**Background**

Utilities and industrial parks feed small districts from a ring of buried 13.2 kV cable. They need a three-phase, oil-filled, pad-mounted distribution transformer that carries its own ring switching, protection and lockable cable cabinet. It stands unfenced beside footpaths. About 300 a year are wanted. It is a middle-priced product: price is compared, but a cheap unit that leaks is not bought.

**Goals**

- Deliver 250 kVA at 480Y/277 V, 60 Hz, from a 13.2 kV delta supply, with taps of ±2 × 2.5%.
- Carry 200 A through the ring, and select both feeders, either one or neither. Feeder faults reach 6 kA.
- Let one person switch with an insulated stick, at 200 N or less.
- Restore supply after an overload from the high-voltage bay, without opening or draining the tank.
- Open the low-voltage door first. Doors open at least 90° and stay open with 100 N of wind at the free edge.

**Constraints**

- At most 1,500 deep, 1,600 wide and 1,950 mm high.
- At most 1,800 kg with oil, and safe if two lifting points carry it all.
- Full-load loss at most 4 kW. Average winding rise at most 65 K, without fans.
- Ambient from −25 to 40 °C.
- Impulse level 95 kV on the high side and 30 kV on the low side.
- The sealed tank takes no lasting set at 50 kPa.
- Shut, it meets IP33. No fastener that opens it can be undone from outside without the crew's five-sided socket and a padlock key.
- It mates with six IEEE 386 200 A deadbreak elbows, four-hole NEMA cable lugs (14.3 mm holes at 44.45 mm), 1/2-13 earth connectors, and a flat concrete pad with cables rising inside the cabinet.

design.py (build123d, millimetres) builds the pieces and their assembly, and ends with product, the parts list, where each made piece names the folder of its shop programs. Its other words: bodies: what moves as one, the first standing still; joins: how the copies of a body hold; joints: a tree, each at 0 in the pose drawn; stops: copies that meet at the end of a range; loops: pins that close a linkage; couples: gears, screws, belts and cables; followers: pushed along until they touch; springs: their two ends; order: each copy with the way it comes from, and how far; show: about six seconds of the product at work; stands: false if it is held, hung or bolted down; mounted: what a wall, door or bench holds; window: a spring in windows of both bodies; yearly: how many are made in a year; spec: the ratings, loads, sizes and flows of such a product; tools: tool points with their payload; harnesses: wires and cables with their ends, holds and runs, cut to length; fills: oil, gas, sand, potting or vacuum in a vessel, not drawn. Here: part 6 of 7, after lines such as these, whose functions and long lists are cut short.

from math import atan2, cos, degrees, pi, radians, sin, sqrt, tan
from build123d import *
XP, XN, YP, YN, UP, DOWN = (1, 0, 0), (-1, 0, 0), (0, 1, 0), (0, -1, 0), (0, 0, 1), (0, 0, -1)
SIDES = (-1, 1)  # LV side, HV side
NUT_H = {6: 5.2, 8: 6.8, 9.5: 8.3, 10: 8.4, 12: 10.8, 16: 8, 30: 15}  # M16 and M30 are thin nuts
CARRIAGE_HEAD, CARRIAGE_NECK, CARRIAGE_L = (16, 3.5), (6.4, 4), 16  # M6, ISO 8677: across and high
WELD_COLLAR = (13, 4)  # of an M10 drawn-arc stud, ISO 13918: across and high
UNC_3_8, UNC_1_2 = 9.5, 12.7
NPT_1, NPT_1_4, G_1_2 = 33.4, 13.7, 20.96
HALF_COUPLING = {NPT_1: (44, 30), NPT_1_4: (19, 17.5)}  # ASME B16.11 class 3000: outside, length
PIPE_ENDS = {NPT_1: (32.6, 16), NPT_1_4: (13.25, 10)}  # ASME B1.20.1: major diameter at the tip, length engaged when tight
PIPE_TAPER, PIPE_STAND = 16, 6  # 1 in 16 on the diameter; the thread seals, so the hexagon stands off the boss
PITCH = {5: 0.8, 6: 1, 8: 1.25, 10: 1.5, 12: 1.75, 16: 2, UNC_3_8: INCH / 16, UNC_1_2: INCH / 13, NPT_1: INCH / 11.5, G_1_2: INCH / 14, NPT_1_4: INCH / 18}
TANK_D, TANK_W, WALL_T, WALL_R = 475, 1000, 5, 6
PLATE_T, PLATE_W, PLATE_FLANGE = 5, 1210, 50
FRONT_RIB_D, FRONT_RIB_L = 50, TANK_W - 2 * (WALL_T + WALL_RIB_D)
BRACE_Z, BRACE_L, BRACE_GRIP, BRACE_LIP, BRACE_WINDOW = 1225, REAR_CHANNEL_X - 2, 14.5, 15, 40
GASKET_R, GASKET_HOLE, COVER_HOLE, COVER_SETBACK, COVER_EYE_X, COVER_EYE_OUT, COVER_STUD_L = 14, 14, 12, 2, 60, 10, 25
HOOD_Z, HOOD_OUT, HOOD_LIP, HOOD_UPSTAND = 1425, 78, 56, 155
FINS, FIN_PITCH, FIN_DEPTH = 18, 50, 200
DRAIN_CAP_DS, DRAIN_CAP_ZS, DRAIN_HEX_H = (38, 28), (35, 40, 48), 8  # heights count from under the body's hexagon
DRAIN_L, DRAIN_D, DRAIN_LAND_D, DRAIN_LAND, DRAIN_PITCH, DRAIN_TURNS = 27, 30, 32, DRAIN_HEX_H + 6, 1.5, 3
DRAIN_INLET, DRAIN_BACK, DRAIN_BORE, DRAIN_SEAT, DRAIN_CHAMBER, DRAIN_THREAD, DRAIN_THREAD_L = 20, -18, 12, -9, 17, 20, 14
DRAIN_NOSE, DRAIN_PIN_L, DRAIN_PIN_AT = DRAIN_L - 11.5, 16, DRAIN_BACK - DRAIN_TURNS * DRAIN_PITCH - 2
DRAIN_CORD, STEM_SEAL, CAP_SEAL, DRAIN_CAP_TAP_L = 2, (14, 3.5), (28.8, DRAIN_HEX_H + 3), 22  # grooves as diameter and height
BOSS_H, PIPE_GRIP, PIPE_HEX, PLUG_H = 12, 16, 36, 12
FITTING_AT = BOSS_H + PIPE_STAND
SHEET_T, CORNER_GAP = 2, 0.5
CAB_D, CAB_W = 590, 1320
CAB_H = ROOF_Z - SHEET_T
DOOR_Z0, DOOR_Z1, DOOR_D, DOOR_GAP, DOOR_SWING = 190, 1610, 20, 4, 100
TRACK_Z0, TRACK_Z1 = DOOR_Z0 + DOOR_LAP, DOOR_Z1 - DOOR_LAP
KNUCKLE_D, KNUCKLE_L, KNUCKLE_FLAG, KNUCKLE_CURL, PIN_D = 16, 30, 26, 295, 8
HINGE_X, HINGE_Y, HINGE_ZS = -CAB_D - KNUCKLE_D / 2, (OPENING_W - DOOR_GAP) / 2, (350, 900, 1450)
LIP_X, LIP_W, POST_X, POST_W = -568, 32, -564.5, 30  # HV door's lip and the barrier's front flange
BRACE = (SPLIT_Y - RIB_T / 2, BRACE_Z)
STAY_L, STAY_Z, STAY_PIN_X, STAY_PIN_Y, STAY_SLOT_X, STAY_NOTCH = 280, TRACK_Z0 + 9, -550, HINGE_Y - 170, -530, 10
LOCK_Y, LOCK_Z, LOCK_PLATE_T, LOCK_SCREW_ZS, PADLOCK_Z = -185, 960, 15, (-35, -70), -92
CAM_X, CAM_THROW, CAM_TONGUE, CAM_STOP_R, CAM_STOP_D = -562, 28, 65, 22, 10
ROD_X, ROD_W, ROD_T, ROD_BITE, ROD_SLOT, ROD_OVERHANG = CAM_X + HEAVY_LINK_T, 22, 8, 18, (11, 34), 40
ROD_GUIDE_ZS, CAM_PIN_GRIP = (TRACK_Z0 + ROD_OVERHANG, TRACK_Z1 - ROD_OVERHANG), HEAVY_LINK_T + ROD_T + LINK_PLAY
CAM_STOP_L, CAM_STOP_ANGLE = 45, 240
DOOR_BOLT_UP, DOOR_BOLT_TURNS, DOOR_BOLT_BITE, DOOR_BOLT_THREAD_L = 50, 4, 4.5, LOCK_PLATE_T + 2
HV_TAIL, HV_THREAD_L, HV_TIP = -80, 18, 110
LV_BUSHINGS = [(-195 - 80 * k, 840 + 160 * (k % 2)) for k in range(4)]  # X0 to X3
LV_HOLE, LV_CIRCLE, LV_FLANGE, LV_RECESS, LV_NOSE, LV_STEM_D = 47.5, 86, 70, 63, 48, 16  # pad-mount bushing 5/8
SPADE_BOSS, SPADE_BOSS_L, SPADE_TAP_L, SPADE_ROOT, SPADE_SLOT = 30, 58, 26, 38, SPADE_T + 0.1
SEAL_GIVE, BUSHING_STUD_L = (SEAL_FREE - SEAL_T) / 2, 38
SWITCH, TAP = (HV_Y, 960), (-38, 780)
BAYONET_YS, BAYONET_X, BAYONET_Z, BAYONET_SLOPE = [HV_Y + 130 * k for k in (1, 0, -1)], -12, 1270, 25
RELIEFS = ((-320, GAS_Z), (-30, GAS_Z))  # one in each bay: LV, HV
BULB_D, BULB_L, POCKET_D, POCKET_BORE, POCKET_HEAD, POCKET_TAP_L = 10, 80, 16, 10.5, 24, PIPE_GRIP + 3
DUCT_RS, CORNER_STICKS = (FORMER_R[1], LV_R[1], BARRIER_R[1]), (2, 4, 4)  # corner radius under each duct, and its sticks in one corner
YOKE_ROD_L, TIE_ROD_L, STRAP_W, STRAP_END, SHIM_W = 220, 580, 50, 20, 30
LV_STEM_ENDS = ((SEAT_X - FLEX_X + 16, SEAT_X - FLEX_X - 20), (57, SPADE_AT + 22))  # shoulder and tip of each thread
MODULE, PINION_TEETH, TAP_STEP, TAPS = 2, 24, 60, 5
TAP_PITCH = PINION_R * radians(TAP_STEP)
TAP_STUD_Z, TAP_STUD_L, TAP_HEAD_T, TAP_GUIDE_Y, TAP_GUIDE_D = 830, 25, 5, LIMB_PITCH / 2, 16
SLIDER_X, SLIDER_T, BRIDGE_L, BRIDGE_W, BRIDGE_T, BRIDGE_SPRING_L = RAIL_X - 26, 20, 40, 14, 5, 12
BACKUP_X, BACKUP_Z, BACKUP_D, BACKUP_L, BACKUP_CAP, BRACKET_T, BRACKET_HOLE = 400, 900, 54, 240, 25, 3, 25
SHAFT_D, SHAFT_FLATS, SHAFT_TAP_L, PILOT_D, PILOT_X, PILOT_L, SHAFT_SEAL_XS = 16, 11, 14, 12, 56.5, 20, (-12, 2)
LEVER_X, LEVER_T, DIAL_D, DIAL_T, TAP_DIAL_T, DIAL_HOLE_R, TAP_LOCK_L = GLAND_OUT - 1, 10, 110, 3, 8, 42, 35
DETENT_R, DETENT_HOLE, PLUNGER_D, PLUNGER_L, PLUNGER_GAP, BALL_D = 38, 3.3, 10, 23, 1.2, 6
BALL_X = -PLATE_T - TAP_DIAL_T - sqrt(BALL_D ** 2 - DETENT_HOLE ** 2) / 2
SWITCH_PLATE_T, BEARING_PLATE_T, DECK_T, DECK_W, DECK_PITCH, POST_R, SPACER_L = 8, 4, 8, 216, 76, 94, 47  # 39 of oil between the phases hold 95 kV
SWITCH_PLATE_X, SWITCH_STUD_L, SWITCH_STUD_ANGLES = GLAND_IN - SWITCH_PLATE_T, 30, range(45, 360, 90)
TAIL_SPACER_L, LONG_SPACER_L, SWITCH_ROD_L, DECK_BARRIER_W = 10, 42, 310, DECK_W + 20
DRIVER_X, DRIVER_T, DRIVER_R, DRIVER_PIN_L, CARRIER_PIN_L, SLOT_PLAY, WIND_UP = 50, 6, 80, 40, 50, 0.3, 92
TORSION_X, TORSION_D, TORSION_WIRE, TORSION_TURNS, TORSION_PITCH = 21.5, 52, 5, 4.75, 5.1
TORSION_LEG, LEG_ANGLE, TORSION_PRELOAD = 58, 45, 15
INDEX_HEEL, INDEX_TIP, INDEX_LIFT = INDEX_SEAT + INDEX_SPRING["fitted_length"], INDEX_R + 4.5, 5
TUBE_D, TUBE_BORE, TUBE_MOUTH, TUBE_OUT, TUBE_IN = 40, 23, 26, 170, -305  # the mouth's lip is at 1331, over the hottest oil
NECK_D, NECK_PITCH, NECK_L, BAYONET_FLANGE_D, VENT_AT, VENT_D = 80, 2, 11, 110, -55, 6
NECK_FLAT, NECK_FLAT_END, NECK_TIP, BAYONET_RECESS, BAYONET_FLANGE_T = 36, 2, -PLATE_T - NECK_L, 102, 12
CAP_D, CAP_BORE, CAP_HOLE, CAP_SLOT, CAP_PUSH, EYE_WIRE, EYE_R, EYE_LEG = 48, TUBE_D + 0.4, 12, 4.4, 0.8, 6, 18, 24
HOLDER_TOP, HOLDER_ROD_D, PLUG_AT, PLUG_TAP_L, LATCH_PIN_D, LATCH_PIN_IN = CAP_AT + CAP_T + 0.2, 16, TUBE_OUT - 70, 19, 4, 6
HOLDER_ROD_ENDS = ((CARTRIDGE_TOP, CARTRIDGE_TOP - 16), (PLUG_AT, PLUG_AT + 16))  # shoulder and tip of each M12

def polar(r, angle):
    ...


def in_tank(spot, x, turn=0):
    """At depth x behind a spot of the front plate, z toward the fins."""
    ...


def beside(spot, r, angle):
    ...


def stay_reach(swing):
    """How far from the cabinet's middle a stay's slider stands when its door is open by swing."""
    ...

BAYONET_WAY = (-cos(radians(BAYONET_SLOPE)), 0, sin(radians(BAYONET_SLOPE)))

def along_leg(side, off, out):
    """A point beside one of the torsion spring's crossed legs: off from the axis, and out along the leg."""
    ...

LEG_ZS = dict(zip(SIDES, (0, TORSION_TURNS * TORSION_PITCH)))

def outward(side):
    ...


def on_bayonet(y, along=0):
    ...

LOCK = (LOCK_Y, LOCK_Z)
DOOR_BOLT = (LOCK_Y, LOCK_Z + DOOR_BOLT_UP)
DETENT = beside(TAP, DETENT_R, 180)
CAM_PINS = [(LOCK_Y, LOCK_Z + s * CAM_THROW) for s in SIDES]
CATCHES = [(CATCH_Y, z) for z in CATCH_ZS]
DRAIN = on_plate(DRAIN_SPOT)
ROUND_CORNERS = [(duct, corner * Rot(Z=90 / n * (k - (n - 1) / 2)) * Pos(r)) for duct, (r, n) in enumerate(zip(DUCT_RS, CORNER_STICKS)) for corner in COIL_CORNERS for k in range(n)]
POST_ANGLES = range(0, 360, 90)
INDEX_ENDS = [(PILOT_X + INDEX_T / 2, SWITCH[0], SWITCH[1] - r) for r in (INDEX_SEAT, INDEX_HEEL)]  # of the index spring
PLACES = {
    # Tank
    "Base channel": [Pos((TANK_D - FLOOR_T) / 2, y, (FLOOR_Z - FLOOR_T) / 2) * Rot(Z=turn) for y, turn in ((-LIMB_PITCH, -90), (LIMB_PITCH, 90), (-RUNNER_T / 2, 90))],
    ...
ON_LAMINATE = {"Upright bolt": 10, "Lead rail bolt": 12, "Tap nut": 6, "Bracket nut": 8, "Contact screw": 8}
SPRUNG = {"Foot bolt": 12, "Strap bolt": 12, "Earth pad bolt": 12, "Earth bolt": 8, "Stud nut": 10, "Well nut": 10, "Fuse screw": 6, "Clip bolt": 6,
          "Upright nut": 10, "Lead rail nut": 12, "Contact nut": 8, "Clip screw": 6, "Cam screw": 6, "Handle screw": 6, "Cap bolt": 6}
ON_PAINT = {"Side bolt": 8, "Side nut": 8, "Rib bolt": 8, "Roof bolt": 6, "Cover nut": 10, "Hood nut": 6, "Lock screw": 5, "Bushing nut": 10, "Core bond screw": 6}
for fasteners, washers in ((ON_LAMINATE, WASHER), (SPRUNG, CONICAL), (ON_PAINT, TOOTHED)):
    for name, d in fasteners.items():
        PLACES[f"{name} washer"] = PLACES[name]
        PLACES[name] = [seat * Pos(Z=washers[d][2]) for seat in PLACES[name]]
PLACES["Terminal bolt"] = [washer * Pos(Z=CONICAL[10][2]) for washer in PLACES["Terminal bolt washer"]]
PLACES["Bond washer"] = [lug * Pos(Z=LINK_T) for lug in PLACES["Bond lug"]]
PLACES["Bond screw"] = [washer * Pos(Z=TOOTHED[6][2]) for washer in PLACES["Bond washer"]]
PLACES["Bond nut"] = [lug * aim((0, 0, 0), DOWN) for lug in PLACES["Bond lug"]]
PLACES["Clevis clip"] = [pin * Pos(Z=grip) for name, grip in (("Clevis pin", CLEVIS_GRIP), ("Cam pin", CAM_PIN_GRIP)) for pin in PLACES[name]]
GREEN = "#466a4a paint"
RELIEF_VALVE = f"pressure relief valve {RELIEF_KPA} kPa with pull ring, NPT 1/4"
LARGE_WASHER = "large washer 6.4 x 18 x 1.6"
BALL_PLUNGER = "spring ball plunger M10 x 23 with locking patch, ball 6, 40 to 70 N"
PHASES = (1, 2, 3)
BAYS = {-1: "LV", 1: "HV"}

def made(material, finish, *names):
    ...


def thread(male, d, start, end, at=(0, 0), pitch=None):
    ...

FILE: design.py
def pipe_end(d):
    return thread(True, d, 0, -PIPE_STAND - PIPE_ENDS[d][1] if d in PIPE_ENDS else -PIPE_GRIP)


def insulating(kind, d, length=None):
    """A glass-epoxy fastener: steel that is neither live nor earthed would discharge in the oil."""
    size, helix = (f"M{d}x{length}", thread(True, d, 0, -length)) if length else (f"M{d}", thread(False, d, 0, NUT_H[d]))
    return {"bought": f"glass-epoxy {kind} {size}", "material": "G10 laminate", "finish": "#d8d2a0 plastic", "threads": [helix]}


def hardened_dowel(d, length):
    return {"bought": f"hardened dowel pin ISO 8734 C1, {d} x {length}", "finish": "stainless steel"}


def wave_spring(sizes, grams):
    return {"bought": f"wave spring washer {sizes}", "material": "stainless spring steel 301", "finish": "stainless steel", "grams": grams}


def each(*names):
    """All copies of these pieces."""
    return [f"{name}-{k + 1}" for name in names for k in range(len(PLACES.get(name, [None])))]


def lot(name, k, of):
    """The k-th of so many equal lots of a piece's copies."""
    copies = each(name)
    return copies[(k - 1) * len(copies) // of:k * len(copies) // of]


def duct_sticks(k, duct):
    """The sticks in one duct of coil k, on the flats and round the corners."""
    ducts = len(DUCT_RS)
    return lot("Duct stick", ducts * (k - 1) + duct + 1, 3 * ducts) + [stick for stick, (n, _) in zip(lot("Corner stick", k, 3), ROUND_CORNERS) if n == duct]


def join(how, copies, to):
    """Each of the copies to one piece, or lot by lot to several."""
    to = [to] if isinstance(to, str) else to
    return [[copy, to[k * len(to) // len(copies)], how] for k, copy in enumerate(copies)]


def put(copies, way=None, travel=40, **more):
    step = {"put": [copies] if isinstance(copies, str) else copies, **more}
    return {**step, "from": way, "travel": travel} if way else step


def on_washers(name, way=None, travel=40, **more):
    return [put(each(piece), way, travel, **more) for piece in (f"{name} washer", name)]


def group(name, *steps):
    return {"group": name, "steps": list(steps)}


PIECES = {
    **made("mild steel S235", GREEN, "Tank floor", "Base channel", "Front plate", "Tank wall", "Wall rib", "Front rib", "Fin panel", "Fin rod", "Fin stay", "Lifting hook", "Hook rib",
           "Tank rim", "Lower rear channel", "Upper rear channel", "Long gasket stop", "Short gasket stop", "Floor pin", "Wall lug", "Well seat", "LV seat", "Plate rib", "Tank cover",
           "Gland stop ring", "Bayonet stop ring", "Floor gusset", "Brace block", "Brace hook"),
    **made("steel DC01", GREEN, "Parking stand", "Drip tray", "Hood", "Side panel", "Jamb", "Jamb stop", "Rear post", "Sill", "Header", "Roof", "Roof angle", "Barrier",
           "Barrier cleat", "LV door", "HV door", "Door rib", "Door lip", "Hood side angle", "Hood rear angle"),
    **made("stainless steel 304", "stainless steel", "Earth pad", "Nameplate", "Hinge knuckle", "Hinge pin", "Stay lug", "Stay", "Stay slider", "Lock plate", "Padlock lug",
           "Door handle", "Lock spindle", "Latch cam", "Lower latch rod", "Upper latch rod", "Rod guide", "Bond lug", "Catch post", "Well clamp", "LV clamp",
           "Operating shaft", "Switch dial", "Tap dial", "Operating handle", "Switch plate", "Frame spacer", "Bearing plate", "Switch driver", "Index ring", "Holder cap", "Holder eye",
           "Bolt guard", "Tap shaft", "Tap handle", "Stud spacer", "Strap shim"),
    **made("rubber NBR", "black rubber", "Cover gasket", "Hood pad", "Well gasket", "LV gasket", "Gland gasket", "Bayonet gasket"),
    **made("foam", "black rubber", "Upright door seal", "LV door seal", "HV door seal"),
    **made("brass C360", GREEN, "Drain body", "Drain cap"),
    **made("brass C360", "brass", "Drain spindle", "Fill plug", "Thermometer pocket", "Clevis pin", "Cam pin", "Door bolt", "Gland", "Spring arbor", "Holder plug"),
    **made("brass C360", "silver", "Tap stud"),
    **made("copper ETP", "tin", "Earth bar", "Neutral link", "X1 link", "X2 link", "X3 link", "Fuse bracket", "Spade boss", "Spade", "Earth strap", "Core earth shim", "LV stem"),
    **made("mild steel S235", "zinc steel", "Door catch"),
    **made("mild steel S235", "light grey paint", "Core foot", "Core clamp", "Core strap", "Core lug"),
    **made("pressboard", "#b08850 plastic", "Foot pad", "Yoke pad", "Duct stick", "Bar shield", "Phase barrier", "Yoke barrier", "Limb packing", "Deck barrier"),
    **made("laminated pressboard", "#b08850 plastic", "Corner stick"),
    **made("grain-oriented electrical steel", "steel", "Yoke", "Outer limb", "Centre limb"),
    **made("copper ETP", "copper", "Start bar", "Finish bar", "Contact packing"),
    **made("copper ETP", "silver", "Tap bridge", "HV stem", "Feed contact", "Blade spacer", "Switch blade"),
    **made("densified wood", "beech", "Coil block"),
    **made("insulation winding", "#b08850 plastic", "Coil former", "Coil barrier", "LV collar", "HV collar"),
    **made("insulation winding", "#e6dfc8 plastic", "Coil band"),
    **made("copper winding", "copper", "LV winding", "HV winding"),
    **made("G10 laminate", "#b9b25e plastic", "Lead cleat", "Upright", "Tap rail", "Lead rail", "Lead post", "Slider guide", "Tap rod", "Rod collar", "Fuse rail", "Switch deck",
           "Tail bearing", "Rotor shaft", "Rotor vane", "Rotor washer", "Bayonet flange", "Bayonet nut", "Holder rod"),
    **made("phenolic laminate", "#6b4226 plastic", "Tap slider", "Tap pinion"),
    **made("spring steel", "steel", "Bridge spring", "Torsion spring", "Index spring"),
    **made("cast epoxy", "#7a3322 plastic", "HV bushing", "LV bushing"),
    **made("steel C45", "blackened steel", "Index arm", "Index bolt"),
    **made("filament-wound GRP", "#b9b25e plastic", "Deck spacer", "Long spacer", "Short spacer", "Tail spacer", "Rotor sleeve", "Phase sleeve", "Rotor bush", "Bayonet tube"),
    **made("phosphor bronze", "silver", "Bayonet clip", "Common contact"),
    **made("stainless spring steel 301", "stainless steel", "Clip spring"),
    **{name: {"bought": f"forged half coupling ASME B16.11 class 3000, NPT {size}", "material": "mild steel S235", "finish": GREEN,
              "threads": [thread(False, d, BOSS_H, BOSS_H - HALF_COUPLING[d][1])]}
       for name, size, d in (("Large boss", "1", NPT_1), ("Small boss", "1/4", NPT_1_4))},
    **{name: {"bought": f"weld stud M10x{length}", "finish": "stainless steel", "threads": [thread(True, 10, WELD_COLLAR[1] + 1, length)]}
       for name, length in (("Cover stud", COVER_STUD_L), ("Switch stud", SWITCH_STUD_L))},
    "Bushing stud": {"bought": f"weld stud 3/8-16 x {BUSHING_STUD_L}", "finish": "stainless steel", "threads": [thread(True, UNC_3_8, 4, BUSHING_STUD_L)]},
    "Cover nut": {"bought": "ISO4032 M10"},
    "Brace rod": {"bought": f"threaded rod DIN 976 M12x{BRACE_L}, class 8.8", "finish": "steel", "threads": [thread(True, 12, 0, -BRACE_L)]},
    "Brace washer": {"bought": "ISO7089 M12"},
    "Brace nut": {"bought": "ISO4032 M12"},
    "Hood bolt": {"bought": f"cup head square neck bolt ISO 8677 M6x{CARRIAGE_L}", "material": "stainless steel 304", "finish": GREEN,
                  "threads": [thread(True, 6, -CARRIAGE_NECK[1], -CARRIAGE_L)]},
    "Hood nut": {"bought": "ISO4032 M6"},
    "Stem seal": {"bought": "ORING 14x2", "material": "rubber FKM"},
    "Drain cap seal": {"bought": "ORING 28x2", "material": "rubber FKM"},
    "Drain pin": {"bought": "slotted spring pin ISO 8752, 4 x 16", "material": "spring steel", "finish": "blackened steel"},
    "Level gauge": {"bought": "magnetic oil level gauge 80 with float, NPT 1", "finish": "stainless steel", "grams": 450, "threads": [pipe_end(NPT_1)]},
    "Thermometer": {"bought": "dial thermometer 80, 0 to 120 C, G 1/2", "finish": "stainless steel", "grams": 300, "threads": [pipe_end(G_1_2)]},
    "Pressure gauge": {"bought": "pressure-vacuum gauge 63, 100 kPa, NPT 1/4", "finish": "stainless steel", "grams": 160, "threads": [pipe_end(NPT_1_4)]},
    "Relief valve": {"bought": RELIEF_VALVE, "finish": "brass", "grams": 100, "threads": [pipe_end(NPT_1_4)]},
    "Relief stem": {"bought": RELIEF_VALVE, "finish": "stainless steel", "grams": 20},
    "Insect mesh": {"bought": "woven insect mesh 110 x 410", "material": "stainless steel 304", "finish": "blackened steel", "grams": 40},
    "Side bolt": {"bought": "ISO4017 M8x20"},
    "Side nut": {"bought": "ISO4032 M8"},
    "Roof nut": {"bought": "CLINCH M6"},
    "Roof bolt": {"bought": "ISO4017 M6x16"},
    "Rib bolt": {"bought": "ISO4017 M8x16"},
    "Barrier bolt": {"bought": "ISO4017 M8x16"},
    "Barrier bolt nut": {"bought": "ISO4032 M8"},
    "Earth pad bolt": {"bought": "hexagon bolt 1/2-13 x 25", "finish": "stainless steel", "threads": [thread(True, UNC_1_2, 0, -25)]},
    "Earth bolt": {"bought": "ISO4017 M8x20"},
    "Earth nut": {"bought": "ISO4032 M8"},
    "Hinge washer": {"bought": "ISO7089 M8"},
    "Slider clip": {"bought": "DIN6799 6"},
    "Clevis clip": {"bought": "DIN6799 6"},
    "Lock screw": {"bought": "ISO4762 M5x10"},
    "Spindle washer": wave_spring("17 x 23 x 0.3, 2.5 free, 70 N at 1.5", 0.5),
    "Spindle clip": {"bought": "DIN6799 12"},
    "Cam washer": {"bought": LARGE_WASHER, "finish": "stainless steel"},
    "Cam screw": {"bought": "ISO4017 M6x12"},
    "Cam stop": hardened_dowel(CAM_STOP_D, CAM_STOP_L),
    "Guide clip": {"bought": "DIN6799 6"},
    "Bolt clip": {"bought": "DIN6799 9"},
    **{f"{name} washer": {"bought": f"toothed lock washer M{d}", "material": "stainless steel 304", "finish": "stainless steel"} for name, d in {"Bond": 6, **ON_PAINT}.items()},
    "Bond screw": {"bought": "ISO4017 M6x12"},
    "Bond nut": {"bought": "ISO4032 M6"},
    "Tie mount": {"bought": "self-adhesive cable tie mount 28 x 28, outdoor grade", "finish": "black plastic", "grams": 2},
    "Catch washer": wave_spring("8.4 x 16 x 0.25, 2.2 free, 50 N at 1.5", 0.3),
    "Catch clip": {"bought": "DIN6799 6"},
    "Foot bolt": {"bought": "ISO4017 M12x25"},
    "Yoke rod": {"bought": f"ROD M12x{YOKE_ROD_L}"},
    "Yoke nut": {"bought": "ISO4032 M12"},
    "Tie rod": {"bought": f"ROD M12x{TIE_ROD_L}"},
    "Tie nut": {"bought": "ISO4032 M12"},
    "Strap bolt": {"bought": "ISO4017 M12x30"},
    "Core bond screw": {"bought": "ISO4017 M6x12"},
    "Link bolt": {"bought": "ISO4017 M10x25"},
    **{f"{name} washer": {"bought": f"conical spring washer DIN 6796, size {d}", "material": "spring steel", "finish": "zinc steel"}
       for name, d in {"Link": 10, "Terminal bolt": 10, "Flex": 10, "Neutral": 12, "Yoke": 12, "Tie": 12, "Stem": 16, **SPRUNG}.items()},
    **{f"{name} washer": {"bought": f"ISO7089 M{d}"} for name, d in ON_LAMINATE.items()},
    "Link nut": {"bought": "ISO4032 M10"},
    "Cleat bolt": insulating("hexagon bolt", 6, 35),
    "Cleat nut": insulating("hexagon nut", 6),
    "Upright bolt": {"bought": "ISO4017 M10x40"},
    "Upright nut": {"bought": "ISO4032 M10"},
    "Rail bolt": insulating("hexagon bolt", 8, 40),
    "Rail nut": insulating("hexagon nut", 8),
    "Post bolt": insulating("hexagon bolt", 8, 25),
    "Lead rail bolt": {"bought": "ISO4017 M12x35"},
    "Lead rail nut": {"bought": "ISO4032 M12"},
    "Tap nut": {"bought": "ISO4032 M6", "finish": "brass"},
    "Tap lug nut": {"bought": "ISO4032 M6", "finish": "brass"},
    "Guide nut": insulating("hexagon nut", 8),
    "Pinion pin": {"bought": "glass-epoxy dowel pin 4 x 32", "material": "G10 laminate", "finish": "#d8d2a0 plastic"},
    "Bracket bolt": {"bought": "ISO4017 M8x35", "finish": "brass"},
    "Bracket nut": {"bought": "ISO4032 M8", "finish": "brass"},
    "Delta lug nut": {"bought": "ISO4032 M8", "finish": "brass"},
    "Backup fuse": {"bought": "oil-immersed current-limiting fuse 15.5 kV 65 A, 54 x 240", "finish": "white plastic", "grams": 1100,
                    "threads": [thread(False, 6, 0, 14), thread(False, 6, BACKUP_L, BACKUP_L - 14)]},
    "Fuse screw": {"bought": "ISO4017 M6x16"},
    "Contact socket": {"bought": "knurled press-in contact sleeve with louvre spring, 12 x 18, for a 7.9 pin, 250 A", "material": "copper ETP", "finish": "silver"},
    "Well nut": {"bought": "hexagon nut 3/8-16", "finish": "brass", "threads": [thread(False, UNC_3_8, 0, NUT_H[UNC_3_8])]},
    "Bushing nut": {"bought": "hexagon nut 3/8-16", "finish": "brass", "threads": [thread(False, UNC_3_8, 0, NUT_H[UNC_3_8])]},
    "Flex connector": {"bought": "flexible laminated copper connector 40 x 3, 400 A, holes 17 and 11", "material": "copper ETP", "finish": "copper"},
    "Flex bolt": {"bought": "ISO4017 M10x25"},
    "Flex nut": {"bought": "ISO4032 M10"},
    "Stem nut": {"bought": "ISO4035 M16", "finish": "brass"},
    "Neutral bolt": {"bought": "ISO4017 M12x30"},
    "Neutral nut": {"bought": "ISO4032 M12"},
    "Gland nut": {"bought": "ISO4035 M30x1.5"},
    "Shaft seal": {"bought": "ORING 12x2.5", "material": "rubber FKM"},
    "Shaft clip": {"bought": "DIN6799 12"},
    "Handle washer": {"bought": LARGE_WASHER, "finish": "stainless steel"},
    "Handle screw": {"bought": "ISO4017 M6x12"},
    "Tap lock screw": {"bought": "ISO4762 M8x35"},
    "Detent plunger": {"bought": BALL_PLUNGER, "finish": "stainless steel", "grams": 9, "threads": [thread(True, PLUNGER_D, 0, PLUNGER_L)]},
    "Detent ball": {"bought": BALL_PLUNGER, "finish": "stainless steel", "grams": 1},
    "Stud nut": {"bought": "ISO4032 M10"},
    "Driver pin": hardened_dowel(PIN_D, DRIVER_PIN_L),
    "Carrier pin": hardened_dowel(PIN_D, CARRIER_PIN_L),
    "Switch rod": insulating("threaded rod", 10, SWITCH_ROD_L),
    "Switch nut": insulating("hexagon nut", 10),
    "Contact screw": {"bought": "ISO4017 M8x25"},
    "Contact nut": {"bought": "ISO4032 M8"},
    "Terminal bolt": {"bought": "ISO4017 M10x30"},
    "Terminal nut": {"bought": "ISO4032 M10"},
    "Rotor bolt": insulating("hexagon bolt", 10, 25),
    "Blade spring": wave_spring("28 x 35, two nested turns, 4 free, 220 N at 2", 4),
    "Clip screw": {"bought": "ISO4762 M6x10"},  # 1.5 N m, as the tube's wall gives it little more than a diameter of thread; it carries no current
    "Clip bolt": {"bought": "ISO4017 M6x12"},
    "Clip nut": {"bought": "ISO4032 M6"},
    "Latch pin": {"bought": "half-length grooved pin ISO 8745, 4 x 10", "material": "stainless steel 304", "finish": "stainless steel"},
    "Holder seal": {"bought": "ORING 18x3", "material": "rubber FKM"},
    "Cap wave washer": wave_spring("23 x 38, 6 free, 50 N at 3", 3),
    "Cap washer": {"bought": LARGE_WASHER, "finish": "stainless steel"},
    "Cap bolt": {"bought": "ISO4017 M6x16"},
    "Fuse cartridge": {"bought": "expulsion fuse cartridge 15.5 kV 25 A, 22 x 110", "finish": "brass", "grams": 120, "threads": [thread(False, 12, 0, -PLUG_TAP_L)]},
}
PIECES["Bayonet clip"]["flexible"] = PIECES["Clip spring"]["flexible"] = PIECES["Common contact"]["flexible"] = True
for name, threads in {
    "Fill plug": [pipe_end(NPT_1)],
    "Thermometer pocket": [pipe_end(NPT_1), thread(False, G_1_2, POCKET_HEAD, POCKET_HEAD - POCKET_TAP_L)],
    "Drain body": [pipe_end(NPT_1), thread(False, DRAIN_THREAD, DRAIN_L, DRAIN_L - DRAIN_THREAD_L, pitch=DRAIN_PITCH), thread(True, DRAIN_D, DRAIN_LAND, DRAIN_L, pitch=DRAIN_PITCH)],
    "Drain cap": [thread(False, DRAIN_D, DRAIN_LAND + 0.5, DRAIN_HEX_H + DRAIN_CAP_TAP_L, pitch=DRAIN_PITCH)],
    "Drain spindle": [thread(True, DRAIN_THREAD, DRAIN_NOSE, DRAIN_L, pitch=DRAIN_PITCH)],
    "Lock plate": [thread(False, 12, 0, LOCK_PLATE_T, (0, DOOR_BOLT_UP))],
    "Door bolt": [thread(True, 12, 0, DOOR_BOLT_THREAD_L)],
    "HV stem": [thread(True, UNC_3_8, HV_TAIL, HV_TAIL - HV_THREAD_L)],
    "LV stem": [thread(True, LV_STEM_D, *end) for end in LV_STEM_ENDS],
    "Spade boss": [thread(False, LV_STEM_D, 0, SPADE_TAP_L)],
    "Switch plate": [thread(False, 10, 0, SWITCH_PLATE_T, polar(POST_R, a)) for a in POST_ANGLES],
    "Tap handle": [thread(False, 8, 0, LEVER_T, (0, DIAL_HOLE_R)), thread(False, PLUNGER_D, 0, LEVER_T, (DETENT_R, 0))],
    "Bayonet flange": [thread(True, NECK_D, 0, NECK_TIP, pitch=NECK_PITCH)],
    "Bayonet nut": [thread(False, NECK_D, 0, NECK_L - 1, pitch=NECK_PITCH)],
    "Holder rod": [thread(True, 12, *end) for end in HOLDER_ROD_ENDS],
    "Holder plug": [thread(False, 12, PLUG_AT, PLUG_AT + PLUG_TAP_L)],
}.items():
    PIECES[name]["threads"] = threads

ON_FRONT_PLATE = each("Large boss", "Small boss", "Earth pad", "Parking stand", "Drip tray", "Nameplate", "Well seat", "LV seat", "Bayonet stop ring", "Plate rib")
BEHIND_FRONT_PLATE = each("Front rib", "Gland stop ring")
COIL_LAYERS = ("Coil former", "LV winding", "Coil barrier", "HV winding")  # a duct lies between each and the next
DOOR_SEALS = {"LV": each("LV door seal") + each("Upright door seal")[:2], "HV": each("HV door seal") + each("Upright door seal")[2:]}

JOINS = [
    # Tank: MAG seams, drawn-arc studs
    *join("weld", each("Base channel", "Floor pin", "Front plate", "Tank wall"), "Tank floor-1"),
    *join("weld", each("Front plate", "Fin panel", "Lifting hook", "Hook rib", "Wall lug", "Wall rib", "Tank rim"), "Tank wall-1"),
    *join("weld", each("Lower rear channel", "Upper rear channel"), "Tank wall-1"),
    *[["Floor gusset-1", other, "weld"] for other in each("Tank floor", "Lower rear channel")],
    ["Brace block-1", "Upper rear channel-1", "weld"],
    ["Brace hook-1", "Front rib-3", "weld"],
    *join("weld", each("Hook rib"), each("Wall rib")[2::3]),
    *join("weld", each("Fin stay"), "Fin panel-1"),
    *[seam for k in (1, 2) for seam in join("weld", lot("Wall rib", k, 2), each("Front rib"))],
    *join("weld", each("Fin rod"), "Fin panel-1"),
    *join("weld", each("Front plate", "Long gasket stop", "Short gasket stop", "Cover stud"), "Tank rim-1"),
    *join("weld", ON_FRONT_PLATE + BEHIND_FRONT_PLATE + each("Brace hook", "Switch stud"), "Front plate-1"),
    *join("weld", each("Bushing stud"), each("Well seat", "LV seat")),
    *join("glue", each("Hood pad"), "Tank cover-1"),
    ["Drain pin-1", "Drain spindle-1", "press"],
    # Hood, cabinet and doors: stitch and spot welds
    *join("weld", each("Hood side angle", "Hood rear angle"), "Hood-1"),
    *join("weld", each("Jamb", "Rear post"), 2 * each("Side panel")),
    *[[rail, jamb, "weld"] for rail in each("Sill", "Header") for jamb in each("Jamb")],
    *join("weld", each("Jamb stop"), each("Jamb")),
    *join("weld", each("Insect mesh"), each("Side panel")),
    *join("weld", each("Hinge knuckle"), each("Jamb", "LV door", "HV door")),
    *join("weld", each("Barrier cleat"), each("Sill", "Header")),
    *join("weld", each("Roof angle"), "Roof-1"),
    *join("press", each("Roof nut"), each("Roof angle")),
    *join("weld", each("Catch post"), "Barrier-1"),
    *join("weld", each("Door rib"), each("LV door", "HV door")),
    *[seam for bay, seals in DOOR_SEALS.items() for seam in join("glue", seals, f"{bay} door-1")],
    *join("weld", each("Stay lug"), each("LV door", "HV door")),
    *join("weld", each("Rod guide"), "LV door-1"),
    *join("weld", each("Bond lug"), each("LV door", "HV door") + 2 * each("Side panel") + each("Tank wall")),
    *join("glue", each("Tie mount"), each("LV door", "HV door", "Side panel")),
    ["Cam stop-1", "Lock plate-1", "press"],
    *join("weld", each("Padlock lug", "Bolt guard"), "Lock plate-1"),
    *join("weld", each("Stay slider"), each("Stay")),
    *join("weld", each("Hinge pin"), lot("Hinge knuckle", 2, 2)),
    ["Door lip-1", "HV door-1", "weld"],
    ["Lock spindle-1", "Door handle-1", "weld"],
    # Core: the sheets of limb and yoke lap, and the clamps grip them. Pads, blocks and barriers are glued in place
    *join("glue", each("Yoke pad"), each("Core clamp")),
    *join("glue", each("Yoke pad"), each("Yoke")),
    *join("glue", each("Foot pad"), each("Core foot")),
    *join("glue", each("Coil block"), each("HV collar")[::2] + each("HV collar")[1::2]),
    *join("glue", each("Yoke barrier"), each("Yoke")),
    *join("glue", each("Limb packing"), each("Coil former")),
    ["Core earth shim-1", "Core clamp-3", "solder"],  # silver-brazed by torch
    *join("weld", each("Core lug"), each("Core strap")),
    # Coils: the bars are cold-welded to the foil, and the paper's epoxy dots bond the layers in the oven
    *join("weld", each("Start bar"), each("LV winding")),
    *join("weld", each("Finish bar"), each("LV winding")),
    *[bond for k in PHASES for duct in range(len(DUCT_RS)) for layer in COIL_LAYERS[duct:duct + 2] for bond in join("glue", duct_sticks(k, duct), f"{layer}-{k}")],
    *join("glue", each("Bar shield"), each("Coil barrier")),
    *join("glue", each("LV collar"), each("LV winding")),
    *join("glue", each("HV collar"), each("HV winding")),
    *join("glue", each("Coil band"), each("HV winding")),
    *[[barrier, band, "glue"] for barrier in each("Phase barrier") for band in lot("Coil band", 2, 3)],
    # Bushings, switches and fuses
    *join("overmould", each("HV bushing"), each("HV stem")),
    *join("press", each("Contact socket"), each("HV stem")),
    *join("overmould", each("LV bushing"), each("LV stem")),
    *join("solder", each("Spade"), each("Spade boss")),  # silver-brazed by torch
    ["Pinion pin-1", "Tap pinion-1", "glue"],
    ["Rod collar-1", "Tap rod-1", "glue"],
    ["Switch driver-1", "Operating shaft-1", "weld"],
    ["Index ring-1", "Bearing plate-1", "weld"],
    ["Index arm-1", "Rotor shaft-1", "glue"],  # the square carries the torque
    *join("press", each("Driver pin"), "Switch driver-1"),
    ["Carrier pin-1", "Index arm-1", "press"],
    *join("glue", each("Bayonet tube"), each("Bayonet flange")),
    *join("press", each("Latch pin"), each("Bayonet tube")),
    *join("weld", each("Holder eye"), each("Holder cap")),
]

BODIES = {
    "tank": [],
    "LV door": [*each("LV door", "Lock plate", "Padlock lug", "Bolt guard", "Lock screw washer", "Lock screw", "Cam stop", "Rod guide", "Guide clip"), "Door rib-1", "Stay lug-1", "Bond lug-1",
                "Bond washer-1", "Bond screw-1", "Bond nut-1", "Tie mount-1", "Clevis pin-1", "Clevis clip-1", *lot("Hinge knuckle", 3, 4), *lot("Hinge pin", 1, 2), *DOOR_SEALS["LV"]],
    "HV door": [*each("HV door", "Door lip"), "Door rib-2", "Stay lug-2", "Bond lug-2", "Bond washer-2", "Bond screw-2", "Bond nut-2",
                "Tie mount-2", "Clevis pin-2", "Clevis clip-2", *lot("Hinge knuckle", 4, 4), *lot("Hinge pin", 2, 2), *DOOR_SEALS["HV"]],
    "LV stay": ["Stay-1", "Stay slider-1", "Slider clip-1"],
    "HV stay": ["Stay-2", "Stay slider-2", "Slider clip-2"],
    "door bolt": each("Door bolt", "Bolt clip"),
    "handle": [*each("Door handle", "Lock spindle", "Spindle washer", "Spindle clip", "Latch cam", "Cam washer", "Cam screw washer", "Cam screw", "Cam pin"),
               *lot("Clevis clip", 2, 2)],
    "lower rod": ["Lower latch rod-1"],
    "upper rod": ["Upper latch rod-1"],
    "lower catch": ["Door catch-1"],
    "upper catch": ["Door catch-2"],
    "switch": each("Carrier pin", "Torsion spring", "Index arm", "Index spring", "Rotor shaft", "Switch blade", "Blade spacer", "Blade spring",
                   "Rotor vane", "Rotor sleeve", "Phase sleeve", "Rotor bush", "Rotor washer", "Rotor bolt"),
    "switch handle": [*each("Switch driver", "Driver pin", "Spring arbor"), "Operating shaft-1", "Operating handle-1", "Handle washer-1",
                      "Handle screw washer-1", "Handle screw-1", *lot("Shaft seal", 1, 2)],
    "index bolt": ["Index bolt-1"],
    "tap changer": [*each("Tap rod", "Tap pinion", "Pinion pin", "Rod collar", "Shaft clip", "Tap shaft", "Tap handle", "Detent plunger"), "Handle washer-2",
                    "Handle screw washer-2", "Handle screw-2", *lot("Shaft seal", 2, 2)],
    "tap slider": each("Tap slider", "Tap bridge", "Bridge spring"),
    "tap lock": ["Tap lock screw-1"],
    "detent": ["Detent ball-1"],
    **{f"fuse {k}": [f"{name}-{k}" for name in ("Holder rod", "Holder plug", "Holder seal", "Cap wave washer", "Cap washer", "Cap bolt washer", "Cap bolt", "Fuse cartridge")] for k in PHASES},
    **{f"fuse cap {k}": [f"Holder cap-{k}", f"Holder eye-{k}"] for k in PHASES},
    "LV relief": ["Relief stem-1"],
    "HV relief": ["Relief stem-2"],
    "drain": each("Drain spindle", "Stem seal", "Drain pin"),
    "drain cap": ["Drain cap-1"],
}


def joint(name, kind, on, at, axis, reach=None, **more):
    return {"name": name, "type": kind, "on": on, "moves": name, "at": at, "axis": axis, **({"range": reach} if reach else {}), **more}


UNBOLTED = {"door bolt": 360 * DOOR_BOLT_TURNS}
UNLATCHED = {**UNBOLTED, "handle": 90}
LV_OPEN = {**UNLATCHED, "LV door": DOOR_SWING}
CATCHES_OFF = {"lower catch": 90, "upper catch": 90}
BOTH_OPEN = {**LV_OPEN, **CATCHES_OFF, "HV door": DOOR_SWING}
TAP_FREE = {"tap lock": 360 * TAP_DIAL_T / PITCH[8]}
TAP_TURN = TAP_STEP * (TAPS // 2)
FUSE_PULL, CAP_OFF_TURNS, BALL_STROKE = 490, 26, 1.5
CAP_OFF = {"drain cap": 360 * CAP_OFF_TURNS}
LEG_TIPS = [(in_tank(SWITCH, TORSION_X) * Pos(*along_leg(s, TORSION_D / 2, TORSION_LEG), z)).position for s, z in LEG_ZS.items()]

JOINTS = [
    joint("LV door", "hinge", "tank", (HINGE_X, -HINGE_Y, HINGE_ZS[1]), UP, [0, DOOR_SWING], after=UNLATCHED),
    joint("HV door", "hinge", "tank", (HINGE_X, HINGE_Y, HINGE_ZS[1]), DOWN, [0, DOOR_SWING], after={**LV_OPEN, **CATCHES_OFF}),
    *[joint(f"{bay} stay", "hinge", f"{bay} door", (STAY_PIN_X, s * STAY_PIN_Y, STAY_Z), UP) for s, bay in BAYS.items()],
    joint("door bolt", "screw", "LV door", (-CAB_D, *DOOR_BOLT), XN, [0, UNBOLTED["door bolt"]], pitch=PITCH[12]),
    joint("handle", "hinge", "LV door", (-CAB_D, *LOCK), XP, [0, 90], after=UNBOLTED, holds_by=["Spindle washer-1", "LV door-1"]),
    *[joint(f"{end} rod", "hinge", "handle", (ROD_X, *pin), XP) for end, pin in zip(("lower", "upper"), CAM_PINS)],
    *[joint(name, "hinge", "tank", (LIP_X, *spot), XN, after=LV_OPEN, holds_by=[f"Catch washer-{k}", f"Door catch-{k}"]) for k, name, spot in zip((1, 2), CATCHES_OFF, CATCHES)],
    joint("switch", "hinge", "tank", (0, *SWITCH), XP, after={"switch handle": WIND_UP}, holds_by=["Index bolt-1", "Index ring-1"]),
    joint("switch handle", "hinge", "switch", (PILOT_X, *SWITCH), XP, [-WIND_UP, WIND_UP]),
    joint("index bolt", "slide", "switch", INDEX_ENDS[1], UP, [0, INDEX_LIFT]),
    joint("tap changer", "hinge", "tank", (0, *TAP), XP, [-TAP_TURN, TAP_TURN], after=TAP_FREE, holds_by=["Tap lock screw-1", "Tap dial-1"]),
    joint("detent", "slide", "tap changer", (BALL_X, *DETENT), XN, [0, BALL_STROKE], holds_by=["Detent plunger-1", "Detent ball-1"]),
    joint("tap slider", "slide", "tank", (SLIDER_X, 0, TAP_STUD_Z), YN, [s * TAP_PITCH * (TAPS // 2) for s in SIDES]),
    joint("tap lock", "screw", "tap changer", (LEVER_X, *beside(TAP, DIAL_HOLE_R, 90)), XN, [0, 360 * TAP_LOCK_L / PITCH[8]], pitch=PITCH[8], comes_out=True),
    *[joint(f"fuse {k}", "slide", "tank", on_bayonet(y).position, BAYONET_WAY, [0, FUSE_PULL], comes_out=True, after={**BOTH_OPEN, f"fuse cap {k}.turn": 90}, holds_by="hand")
      for k, y in zip(PHASES, BAYONET_YS)],
    *[joint(f"fuse cap {k}", "turn-slide", f"fuse {k}", on_bayonet(y, TUBE_OUT).position, BAYONET_WAY, {"slide": [-CAP_PUSH, 0], "turn": [0, 90]},
            after={f"fuse cap {k}.slide": -CAP_PUSH}, holds_by=[f"Holder cap-{k}", f"Latch pin-{2 * k}"]) for k, y in zip(PHASES, BAYONET_YS)],
    *[joint(f"{bay} relief", "slide", "tank", (-PLATE_T - FITTING_AT, *spot), XN, [0, 5], holds_by=[f"Relief valve-{k}", f"Relief stem-{k}"])
      for k, bay, spot in zip((1, 2), BAYS.values(), RELIEFS)],
    joint("drain cap", "screw", "tank", DRAIN.position, XN, [0, CAP_OFF["drain cap"]], pitch=DRAIN_PITCH, comes_out=True),
    joint("drain", "screw", "tank", DRAIN.position, XN, [0, 360 * DRAIN_TURNS], pitch=DRAIN_PITCH, after=CAP_OFF),
]

STOPS = [{"joint": name, "at": at, "between": pair} for name, at, *pair in (
    ("LV door", 0, "LV door-1", "Sill-1"), ("LV door", DOOR_SWING, "Stay slider-1", "Sill-1"),
    ("HV door", 0, "HV door-1", "Sill-1"), ("HV door", DOOR_SWING, "Stay slider-2", "Sill-1"),
    ("door bolt", 0, "Door bolt-1", "Lock plate-1"), ("door bolt", UNBOLTED["door bolt"], "Bolt clip-1", "LV door-1"),
    ("handle", 0, "Latch cam-1", "Cam stop-1"), ("handle", 90, "Latch cam-1", "Cam stop-1"),
    *[("switch handle", s * WIND_UP, "Switch driver-1", "Carrier pin-1") for s in SIDES],
    ("tap changer", -TAP_TURN, "Tap slider-1", "Slider guide-1"), ("tap changer", TAP_TURN, "Tap slider-1", "Slider guide-1"),
    *[(f"{bay} relief", at, f"Relief stem-{k}", f"Relief valve-{k}") for k, bay in enumerate(BAYS.values(), 1) for at in (0, 5)],
    *[(f"fuse cap {k}.turn", at, f"Holder cap-{k}", f"Latch pin-{2 * k}") for k in PHASES for at in (0, 90)],
    ("drain", 0, "Drain spindle-1", "Drain body-1"), ("drain", 360 * DRAIN_TURNS, "Drain pin-1", "Drain body-1"), ("drain cap", 0, "Drain cap-1", "Drain body-1"),
    ("tap lock", 0, "Tap lock screw-1", "Tap handle-1"),
)]

LOOPS = [
    *[{"between": ["tank", f"{bay} stay"], "type": "slot", "at": (STAY_SLOT_X, s * stay_reach(0), TRACK_Z0 - SHEET_T / 2), "axis": UP, "along": YP} for s, bay in BAYS.items()],
    *[{"between": [f"{end} rod", "LV door"], "type": "slot", "at": (ROD_X + ROD_T / 2, LOCK_Y, z), "axis": XP, "along": UP} for end, z in zip(("lower", "upper"), ROD_GUIDE_ZS)],
]

PAST_FRONT_RIBS = [(FRONT_RIB_D + 10, 0, 0), (0, 0, 900)]

WELD_TANK = [
    put("Tank floor-1"), put(each("Base channel"), DOWN, 100), put(each("Floor pin"), UP),
    group("upper channel", put("Upper rear channel-1"), put("Brace block-1", XP)),
    group("tank wall", put("Tank wall-1"), put(["Wall lug-1", *lot("Wall rib", 1, 2)], YP), put(["Wall lug-2", "Bond lug-7", *lot("Wall rib", 2, 2)], YN),
          *[put(rib, XN, TANK_D + 20) for rib in ("Lower rear channel-1", "@upper channel")], put(lot("Hook rib", 1, 2), YP), put(lot("Hook rib", 2, 2), YN)),
    put("@tank wall", UP, 100), put("Floor gusset-1", XN),
    group("front plate", put("Front plate-1"), put(BEHIND_FRONT_PLATE, XP), put(each("Brace hook"), XP)), put("@front plate", XN, 100),
    group("fins", put("Fin panel-1"), put(each("Fin stay"), XN, FIN_DEPTH)), put("@fins", XP, 100), put(each("Fin rod"), XP),
    put(lot("Lifting hook", 1, 2), YN), put(lot("Lifting hook", 2, 2), YP), put("Tank rim-1", UP, 400),
    put(each("Long gasket stop", "Short gasket stop", "Cover stud"), UP), put(ON_FRONT_PLATE, XN, 80), put(each("Bushing stud"), XN),
    put(each("Switch stud"), path=PAST_FRONT_RIBS),
]


def wound(k, *names):
    return [put(lot(name, k, 3), in_place="wound") for name in names]


def wind_coil(k):
    sticks = [duct_sticks(k, duct) for duct in range(len(DUCT_RS))]
    return group(f"coil {k}", put(f"Start bar-{k}"), *wound(k, "LV winding"), put(f"Finish bar-{k}", XN, 100), *wound(k, "LV collar"),
                 put(sticks[0] + sticks[1], DOWN, 360), put(f"Coil former-{k}", DOWN, 360), *wound(k, "Coil barrier"),
                 put([*sticks[2], f"Bar shield-{k}"], DOWN, 360), *wound(k, "HV winding", "HV collar", "Coil band"))


def clamp_yoke(k, *clamps):
    """Pads, clamps, rods and nuts of the lower (1) or upper (2) yoke."""
    front, rear = 2 * k - 1, 2 * k
    return [put(lot("Yoke pad", k, 2), UP, 560), *[put(clamp, UP, 640) for clamp in clamps], put(lot("Yoke rod", k, 2), XP, 260),
            *[put(lot(name, end, 4), way, 60) for end, way in ((front, XN), (rear, XP)) for name in ("Yoke washer", "Yoke nut")]]


def into_clamps(copies, lift):
    """Two fasteners into the hollow of the front clamp, two into the rear one."""
    return [put(pair, path=[(0, 0, lift), (80 * s, 0, 0)]) for s, pair in zip(SIDES, (copies[:2], copies[2:]))]


ACTIVE_PART = [
    *map(wind_coil, PHASES),
    *[group(f"strap {k}", put(f"Core strap-{k}"), put(lot("Core lug", k, 2), UP)) for k in (1, 2)],
    group("top yoke", put("Yoke-2"), put(lot("Yoke barrier", 2, 2), DOWN)),
    group("earthed clamp", put("Core clamp-3"), put("Core earth shim-1", XP)),
    group("rear clamp", put("Core clamp-4"), put(each("Lead rail"), XP, 100),
          *[put(each(name), path=[(0, 0, lift), (80, 0, 0)]) for name, lift in (("Lead rail bolt washer", 10), ("Lead rail bolt", 36), ("Lead rail nut washer", -20), ("Lead rail nut", -20))]),
    group("tap slider", put("Tap slider-1"), put(each("Bridge spring"), XP), put(each("Tap bridge"), XP)),
    group("tap rod", put("Tap rod-1"), put("Tap pinion-1", XP, 70), put("Pinion pin-1", UP)),
    group("tap changer", put("Tap rail-1"), put(each("Tap stud"), XN), *on_washers("Tap nut", XP), put("@tap slider", XN), put(each("Slider guide"), XN, 60),
          put(each("Guide nut"), XP), put("@tap rod", XN, 60), put("Rod collar-1", XP)),
    group("active part",
          put("Yoke-1"), put(each("Outer limb", "Centre limb"), UP, 150), *clamp_yoke(1, "Core clamp-1", "Core clamp-2"),
          put(each("Foot pad"), DOWN), put(each("Core foot"), DOWN), *into_clamps(each("Foot bolt washer"), 10), *into_clamps(each("Foot bolt"), 30),
          put(lot("Coil block", 1, 2) + lot("Yoke barrier", 1, 2), UP, 550), *[put(f"@coil {k}", UP, 520) for k in PHASES],
          put(each("Phase barrier", "Limb packing"), UP, 520), put(lot("Coil block", 2, 2), UP, 160),
          put("@top yoke", UP, 150), *clamp_yoke(2, "@earthed clamp", "@rear clamp"),
          put("@strap 1", UP), put("@strap 2", UP), put(each("Tie rod"), UP, 600), *into_clamps(lot("Tie nut", 1, 2), -30), put(each("Tie washer"), UP), put(lot("Tie nut", 2, 2), UP),
          put(each("Link bolt"), path=[(26, 0, 0), (0, 0, 55), (-100, 0, 0)]), put("Neutral link-1", path=[(-22, 0, 0), (0, 0, 200)]),
          put(lot("Link washer", 1, 2), XN, 70), put(lot("Link nut", 1, 2), XN, 70),
          put(each("X1 link", "X2 link", "X3 link"), XN), put(lot("Link washer", 2, 2), XN), put(lot("Link nut", 2, 2), XN),
          put(each("Lead cleat"), UP, 150), put(each("Cleat bolt"), XN), put(each("Cleat nut"), XP, 13),
          put(each("Upright"), UP, 130), *on_washers("Upright bolt", XN, 50), *on_washers("Upright nut", XP, 60),
          put("@tap changer", XP, 340), put(each("Rail bolt")[:4], XN, 50), put(each("Rail nut")[:4], XP), put(each("Tap lug nut"), XP)),
    put("@active part", UP, 1700), *[put(shim, path=[(0, -60 * s, 0), (0, 0, 1000)]) for k, s in enumerate(SIDES, 1) for shim in lot("Strap shim", k, 2)],
    *on_washers("Strap bolt", UP), *on_washers("Core bond screw", UP),
    put("Bond washer-7", UP), put("Bond screw-7", UP), put("Bond nut-7", path=[(0, 0, -20), (0, -40, 0), (0, 0, 1000)]),
]

BUSHINGS = [
    put(each("Well gasket", "LV gasket"), XN, 60),
    *[step for stem, socket, body in zip(each("HV stem"), each("Contact socket"), each("HV bushing"))
      for step in (group(body, put(stem), put(socket, XN), put(body, in_place="poured")), put(f"@{body}", XN, 140))],
    *[step for k in range(1, len(LV_BUSHINGS) + 1) for step in (
        group(f"LV bushing {k}", put(f"LV stem-{k}"), put(f"LV bushing-{k}", in_place="poured"), put(f"Stem nut-{k}", XP, 80)), put(f"@LV bushing {k}", XN, 180))],
    put(each("Well clamp", "LV clamp"), XN, 100), *on_washers("Bushing nut", XN),
    put(each("Flex connector"), path=[(40, 0, 0), (0, 0, 1100)]), put(each("Stem washer", "Well nut washer"), XP, 55), put([*each("Well nut"), *lot("Stem nut", 2, 3)], XP, 55),
    put(each("Flex bolt"), path=[(62, 0, 0), (0, 0, 1100)]),
    *[put(each(name), path=[(-20, 0, 0), (0, 40, 0), (16, 0, 0), (0, 0, 1100)]) for name in ("Flex washer", "Flex nut")],
    put(lot("Stem nut", 3, 3), XN),
    *[step for block, spade in zip(each("Spade boss"), each("Spade")) for step in (group(spade, put(block), put(spade, XN)), put(f"@{spade}", XN))],
]


def stack_deck(k):
    """One phase of the switch goes onto the rods and the rotor."""
    spacers = [each("Deck spacer", "Rotor sleeve")] if k == 1 else [lot(name, k - 1, 2) for name in ("Long spacer", "Deck barrier", "Short spacer", "Phase sleeve")]
    return [*[put(copies, XP, 260) for copies in spacers],
            *[put(copy, XP, 220) for copy in (f"Blade spring-{2 * k - 1}", f"Switch blade-{2 * k - 1}", f"Blade spacer-{k}", f"@deck {k}", f"Switch blade-{2 * k}", f"Blade spring-{2 * k}")]]


SWITCHES = [
    put(each("Gland gasket"), XP, 30), put(each("Stud spacer"), path=PAST_FRONT_RIBS), put("Gland-2", path=[(35, 0, 0), (0, -90, 0), (0, 0, 280), (100, 0, 0), (0, 0, 720)]),
    group("tap shaft", put("Tap shaft-1"), put("Shaft seal-4", XN, 50), put("Shaft seal-3", XN)),
    put("@tap shaft", XN, 120), put("Shaft clip-1", UP),
    *[group(f"deck {k}", put(f"Switch deck-{k}"), put([*lot("Feed contact", k, 3), f"Contact packing-{k}"], XP), *[put(leaf, XP) for leaf in lot("Common contact", k, 3)],
            put(lot("Contact screw washer", k, 3) + lot("Terminal bolt washer", k, 3), XN), put(lot("Contact screw", k, 3) + lot("Terminal bolt", k, 3), XN),
            put(lot("Contact nut washer", k, 3), XP), put(lot("Contact nut", k, 3) + lot("Terminal nut", k, 3), XP)) for k in PHASES],
    group("switch shaft", put("Operating shaft-1"), put("Switch driver-1", XP, 60), put(each("Driver pin"), XN), put("Torsion spring-1", XN, 100), put("Spring arbor-1", XN, 100),
          put("Shaft seal-2", XN, 50), put("Shaft seal-1", XN)),
    group("rotor", put("Index arm-1"), put("Carrier pin-1", XN), put("Rotor shaft-1", XP), put("Index spring-1", DOWN, 60), put("Index bolt-1", DOWN)),
    group("bearing plate", put("Bearing plate-1"), put("Index ring-1", XN)),
    group("switch", put("Switch plate-1"), put("Gland-1", XN), put("@switch shaft", XP, 70), put("@rotor", XP, 60),
          put(each("Switch rod"), XP), put(each("Frame spacer"), XP, 310), put("@bearing plate", XP, 270), put("Rotor bush-1", XP, 260), put("Rotor vane-1", XP, 260),
          *[step for k in PHASES for step in stack_deck(k)],
          put(each("Tail spacer"), XP, 50), put("Rotor bush-2", XP), put("Tail bearing-1", XP), *[put(lot("Switch nut", k, 2), XP) for k in (1, 2)],
          put("Rotor washer-1", XP), put("Rotor bolt-1", XP)),
    put("@switch", path=[(45, 0, 0), (0, -15, 40), (50, 0, 0), (0, 0, 850)]),
    *[put([f"{name}-{k}" for k in pair], path=[(35, 0, 0), (0, 50 * s, 0), (0, 0, 900)]) for name in ("Stud nut washer", "Stud nut") for s, pair in zip(SIDES, ((2, 3), (1, 4)))],
    put(each("Switch dial", "Tap dial"), XN), put(each("Gland nut"), XN), put(each("Operating handle", "Tap handle"), XN), put(each("Handle washer"), XN),
    *on_washers("Handle screw", XN), put(each("Detent plunger", "Detent ball"), XN), put("Tap lock screw-1", XN),
]

BACKUP_FUSES = [
    group("back-up fuses", put(each("Fuse rail")), put(each("Fuse bracket"), XP), put(each("Bracket bolt"), XP, 90), *on_washers("Bracket nut", XN), put(each("Delta lug nut"), XN),
          put(each("Backup fuse"), XP, 70), *[put(lot(name, k, 2), way) for name in ("Fuse screw washer", "Fuse screw") for k, way in ((1, DOWN), (2, UP))],
          put("Lead post-1", XN), put("Post bolt-1", XP)),
    put("@back-up fuses", UP, 900), put(each("Rail bolt")[4:], XN, 50), put(each("Rail nut")[4:], XP),
]

# The rod is longer than the tank's mouth is wide: it comes in through the nearest bayonet's hole, is laid between the hooks, and is screwed back into its block.
BRACE_TANK = [
    group("brace rod", put("Brace rod-1"), put("Brace nut-2", XP), put("Brace washer-2", XP)),
    put("@brace rod", path=[(-20, 0, 0), (0, BAYONET_YS[-1] - BRACE[0], 0), (0, 0, BAYONET_Z - BRACE_Z), (-TANK_D, 0, 0)]),
    *[put(copy, path=[(-15, 0, 0), (0, 40, 0), (FRONT_RIB_D, 0, 0), (0, 0, 600)]) for copy in ("Brace washer-1", "Brace nut-1")],
]

SLOPE = Vector(BAYONET_WAY)
OVER_SLOPE = SLOPE.cross(Vector(YN))

# Each fuse is built and tried on the bench, where its pins go in through the cap's slots; the clips' tabs pass the hole and the nut off centre.
BAYONETS = [step for k in PHASES for step in (
    group(f"holder {k}", put(f"Holder rod-{k}"), put(f"Holder plug-{k}", SLOPE), put(f"Holder seal-{k}", SLOPE, 50), put(f"Fuse cartridge-{k}", -SLOPE)),
    group(f"cap {k}", put(f"Holder cap-{k}"), put(f"Holder eye-{k}", SLOPE)),
    group(f"bayonet {k}", put(f"Bayonet tube-{k}"), put(f"Bayonet flange-{k}", SLOPE, 250),
          *[put(lot(name, k, 3), YN) for name in ("Bayonet clip", "Clip spring", "Clip screw washer", "Clip screw")],
          *[put(f"{name}-{2 * k - (s > 0)}", SLOPE * s) for name in ("Clip bolt washer", "Clip bolt") for s in SIDES],
          *[put(f"Clip nut-{2 * k - (s > 0)}", path=[SLOPE * -15 * s, (0, -30, 0)]) for s in SIDES],
          put(f"@holder {k}", SLOPE, FUSE_PULL), put(f"Cap wave washer-{k}", SLOPE), put(f"@cap {k}", SLOPE), put(f"Latch pin-{2 * k - 1}", YP), put(f"Latch pin-{2 * k}", YN),
          *[put(f"{name}-{k}", path=[SLOPE * 20, (0, -50, 0)]) for name in ("Cap washer", "Cap bolt washer", "Cap bolt")]),
    put(f"Bayonet gasket-{k}", XN), put(f"@bayonet {k}", path=[(-21, 0, 0), (0, 12, 14), SLOPE * 360]),
    put(f"Bayonet nut-{k}", path=[(12, 0, 0), (0, -12, -13), SLOPE * -300, (0, 0, 700)]))]

CLOSE_TANK = [
    put("Cover gasket-1", UP, 350), put("Tank cover-1", UP, 350), *on_washers("Cover nut", UP),
    group("drain spindle", put("Drain spindle-1"), put("Stem seal-1", XP)),
    group("drain", put("Drain body-1"), put("Drain cap seal-1", XN), put("@drain spindle", XN, 70), put("Drain pin-1", UP)), put("@drain", XN, 50), put("Drain cap-1", XN, 50),
    put(each("Level gauge", "Thermometer pocket", "Pressure gauge", "Fill plug"), XN, 200), put("Thermometer-1", XN, 100),
    put(each("Relief valve", "Relief stem"), XN), put(each("Hood pad"), UP),
    group("hood", put("Hood-1"), put(each("Hood side angle", "Hood rear angle"), DOWN, 60)), put("@hood", XP, TANK_D + HOOD_OUT), put(each("Hood bolt"), XP), *on_washers("Hood nut", XN),
    put("Earth bar-1", XN), put("Earth strap-1", XN, 100), *on_washers("Earth pad bolt", XN), *on_washers("Earth bolt", XN), put(each("Earth nut"), path=[(20, 0, 0), (0, 0, -50), (-150, 0, 0)]),
    put("Neutral bolt-1", YP), put("Neutral washer-1", YN, 25), put("Neutral nut-1", YN, 25),
]


def hang_door(side):
    return put(f"@{BAYS[side]} door", path=[(0, 0, KNUCKLE_L + 5), (-100, 0, 0)], turn={"at": (HINGE_X, side * HINGE_Y, 0), "axis": (0, 0, -side), "angle": 90})


def from_inside(copies, first, **more):
    """Fitted to a hung door from within the cabinet, whose floor is open."""
    return put(copies, path=[first, (120, 0, 0), (0, 0, -CAB_H)], **more)


CABINET = [
    group("barrier", put("Barrier-1"), put(each("Catch post"), XN)), put("@barrier", XN, 260), *on_washers("Rib bolt", path=[(0, 17, 0), (-200, 0, 0)]),
    group("shell", put("Sill-1"), *[put(f"{name}-{k}", outward(s), 80) for k, s in enumerate(SIDES, 1) for name in ("Jamb", "Side panel")],
          put(each("Rear post"), XP, 80), put("Header-1", XN, 100), put(each("Barrier cleat"), XP, 60), put(each("Jamb stop"), XN, 60),
          put([*lot("Insect mesh", 1, 2), "Bond lug-3", "Bond lug-5"], YP), put([*lot("Insect mesh", 2, 2), "Bond lug-4", "Bond lug-6"], YN), put(lot("Hinge knuckle", 1, 2), XN)),
    put("@shell", XN, 620),
    *[put(lot(name, k, 2), outward(-s)) for name in ("Side bolt washer", "Side bolt") for k, s in enumerate(SIDES, 1)],
    *[put(lot(name, k, 2), path=[(0, 20 * s, 0), (-200, 0, 0), (0, -60 * s, 0), (0, 0, CAB_H)]) for name in ("Side nut washer", "Side nut") for k, s in enumerate(SIDES, 1)],
    put(each("Barrier bolt"), path=[(0, -70, 0), (-100, 0, 0)]), put(each("Barrier bolt nut"), YP),
    *[group(f"roof angle {k}", put(f"Roof angle-{k}"), put(lot("Roof nut", k, 2), way)) for k, way in ((1, XN), (2, XP))],
    group("roof", put("Roof-1"), put("@roof angle 1", DOWN, 60), put("@roof angle 2", DOWN, 60)), put("@roof", UP, 60),
    *[put(lot(name, k, 2), path=[(-120 * s, 0, 0), (0, 0, -200), (-CAB_D - 50, 0, 0)]) for name in ("Roof bolt washer", "Roof bolt") for k, s in enumerate(SIDES, 1)],
    put(each("Hinge washer"), XN),
    group("HV door", put("HV door-1"), put(["Door rib-2", "Stay lug-2", "Bond lug-2", "Door lip-1"], XP), put(lot("Hinge knuckle", 4, 4), XN), put(lot("Hinge pin", 2, 2), UP, 90),
          *[put(seal, XP) for seal in DOOR_SEALS["HV"]]),
    hang_door(1),
    put(each("Door catch"), XN), put(each("Catch washer"), XN), put(each("Catch clip"), YN),
    group("lock plate", put("Lock plate-1"), put(each("Padlock lug", "Bolt guard"), XN), put("Cam stop-1", XP)),
    group("handle", put("Door handle-1"), put("Lock spindle-1", XP)),
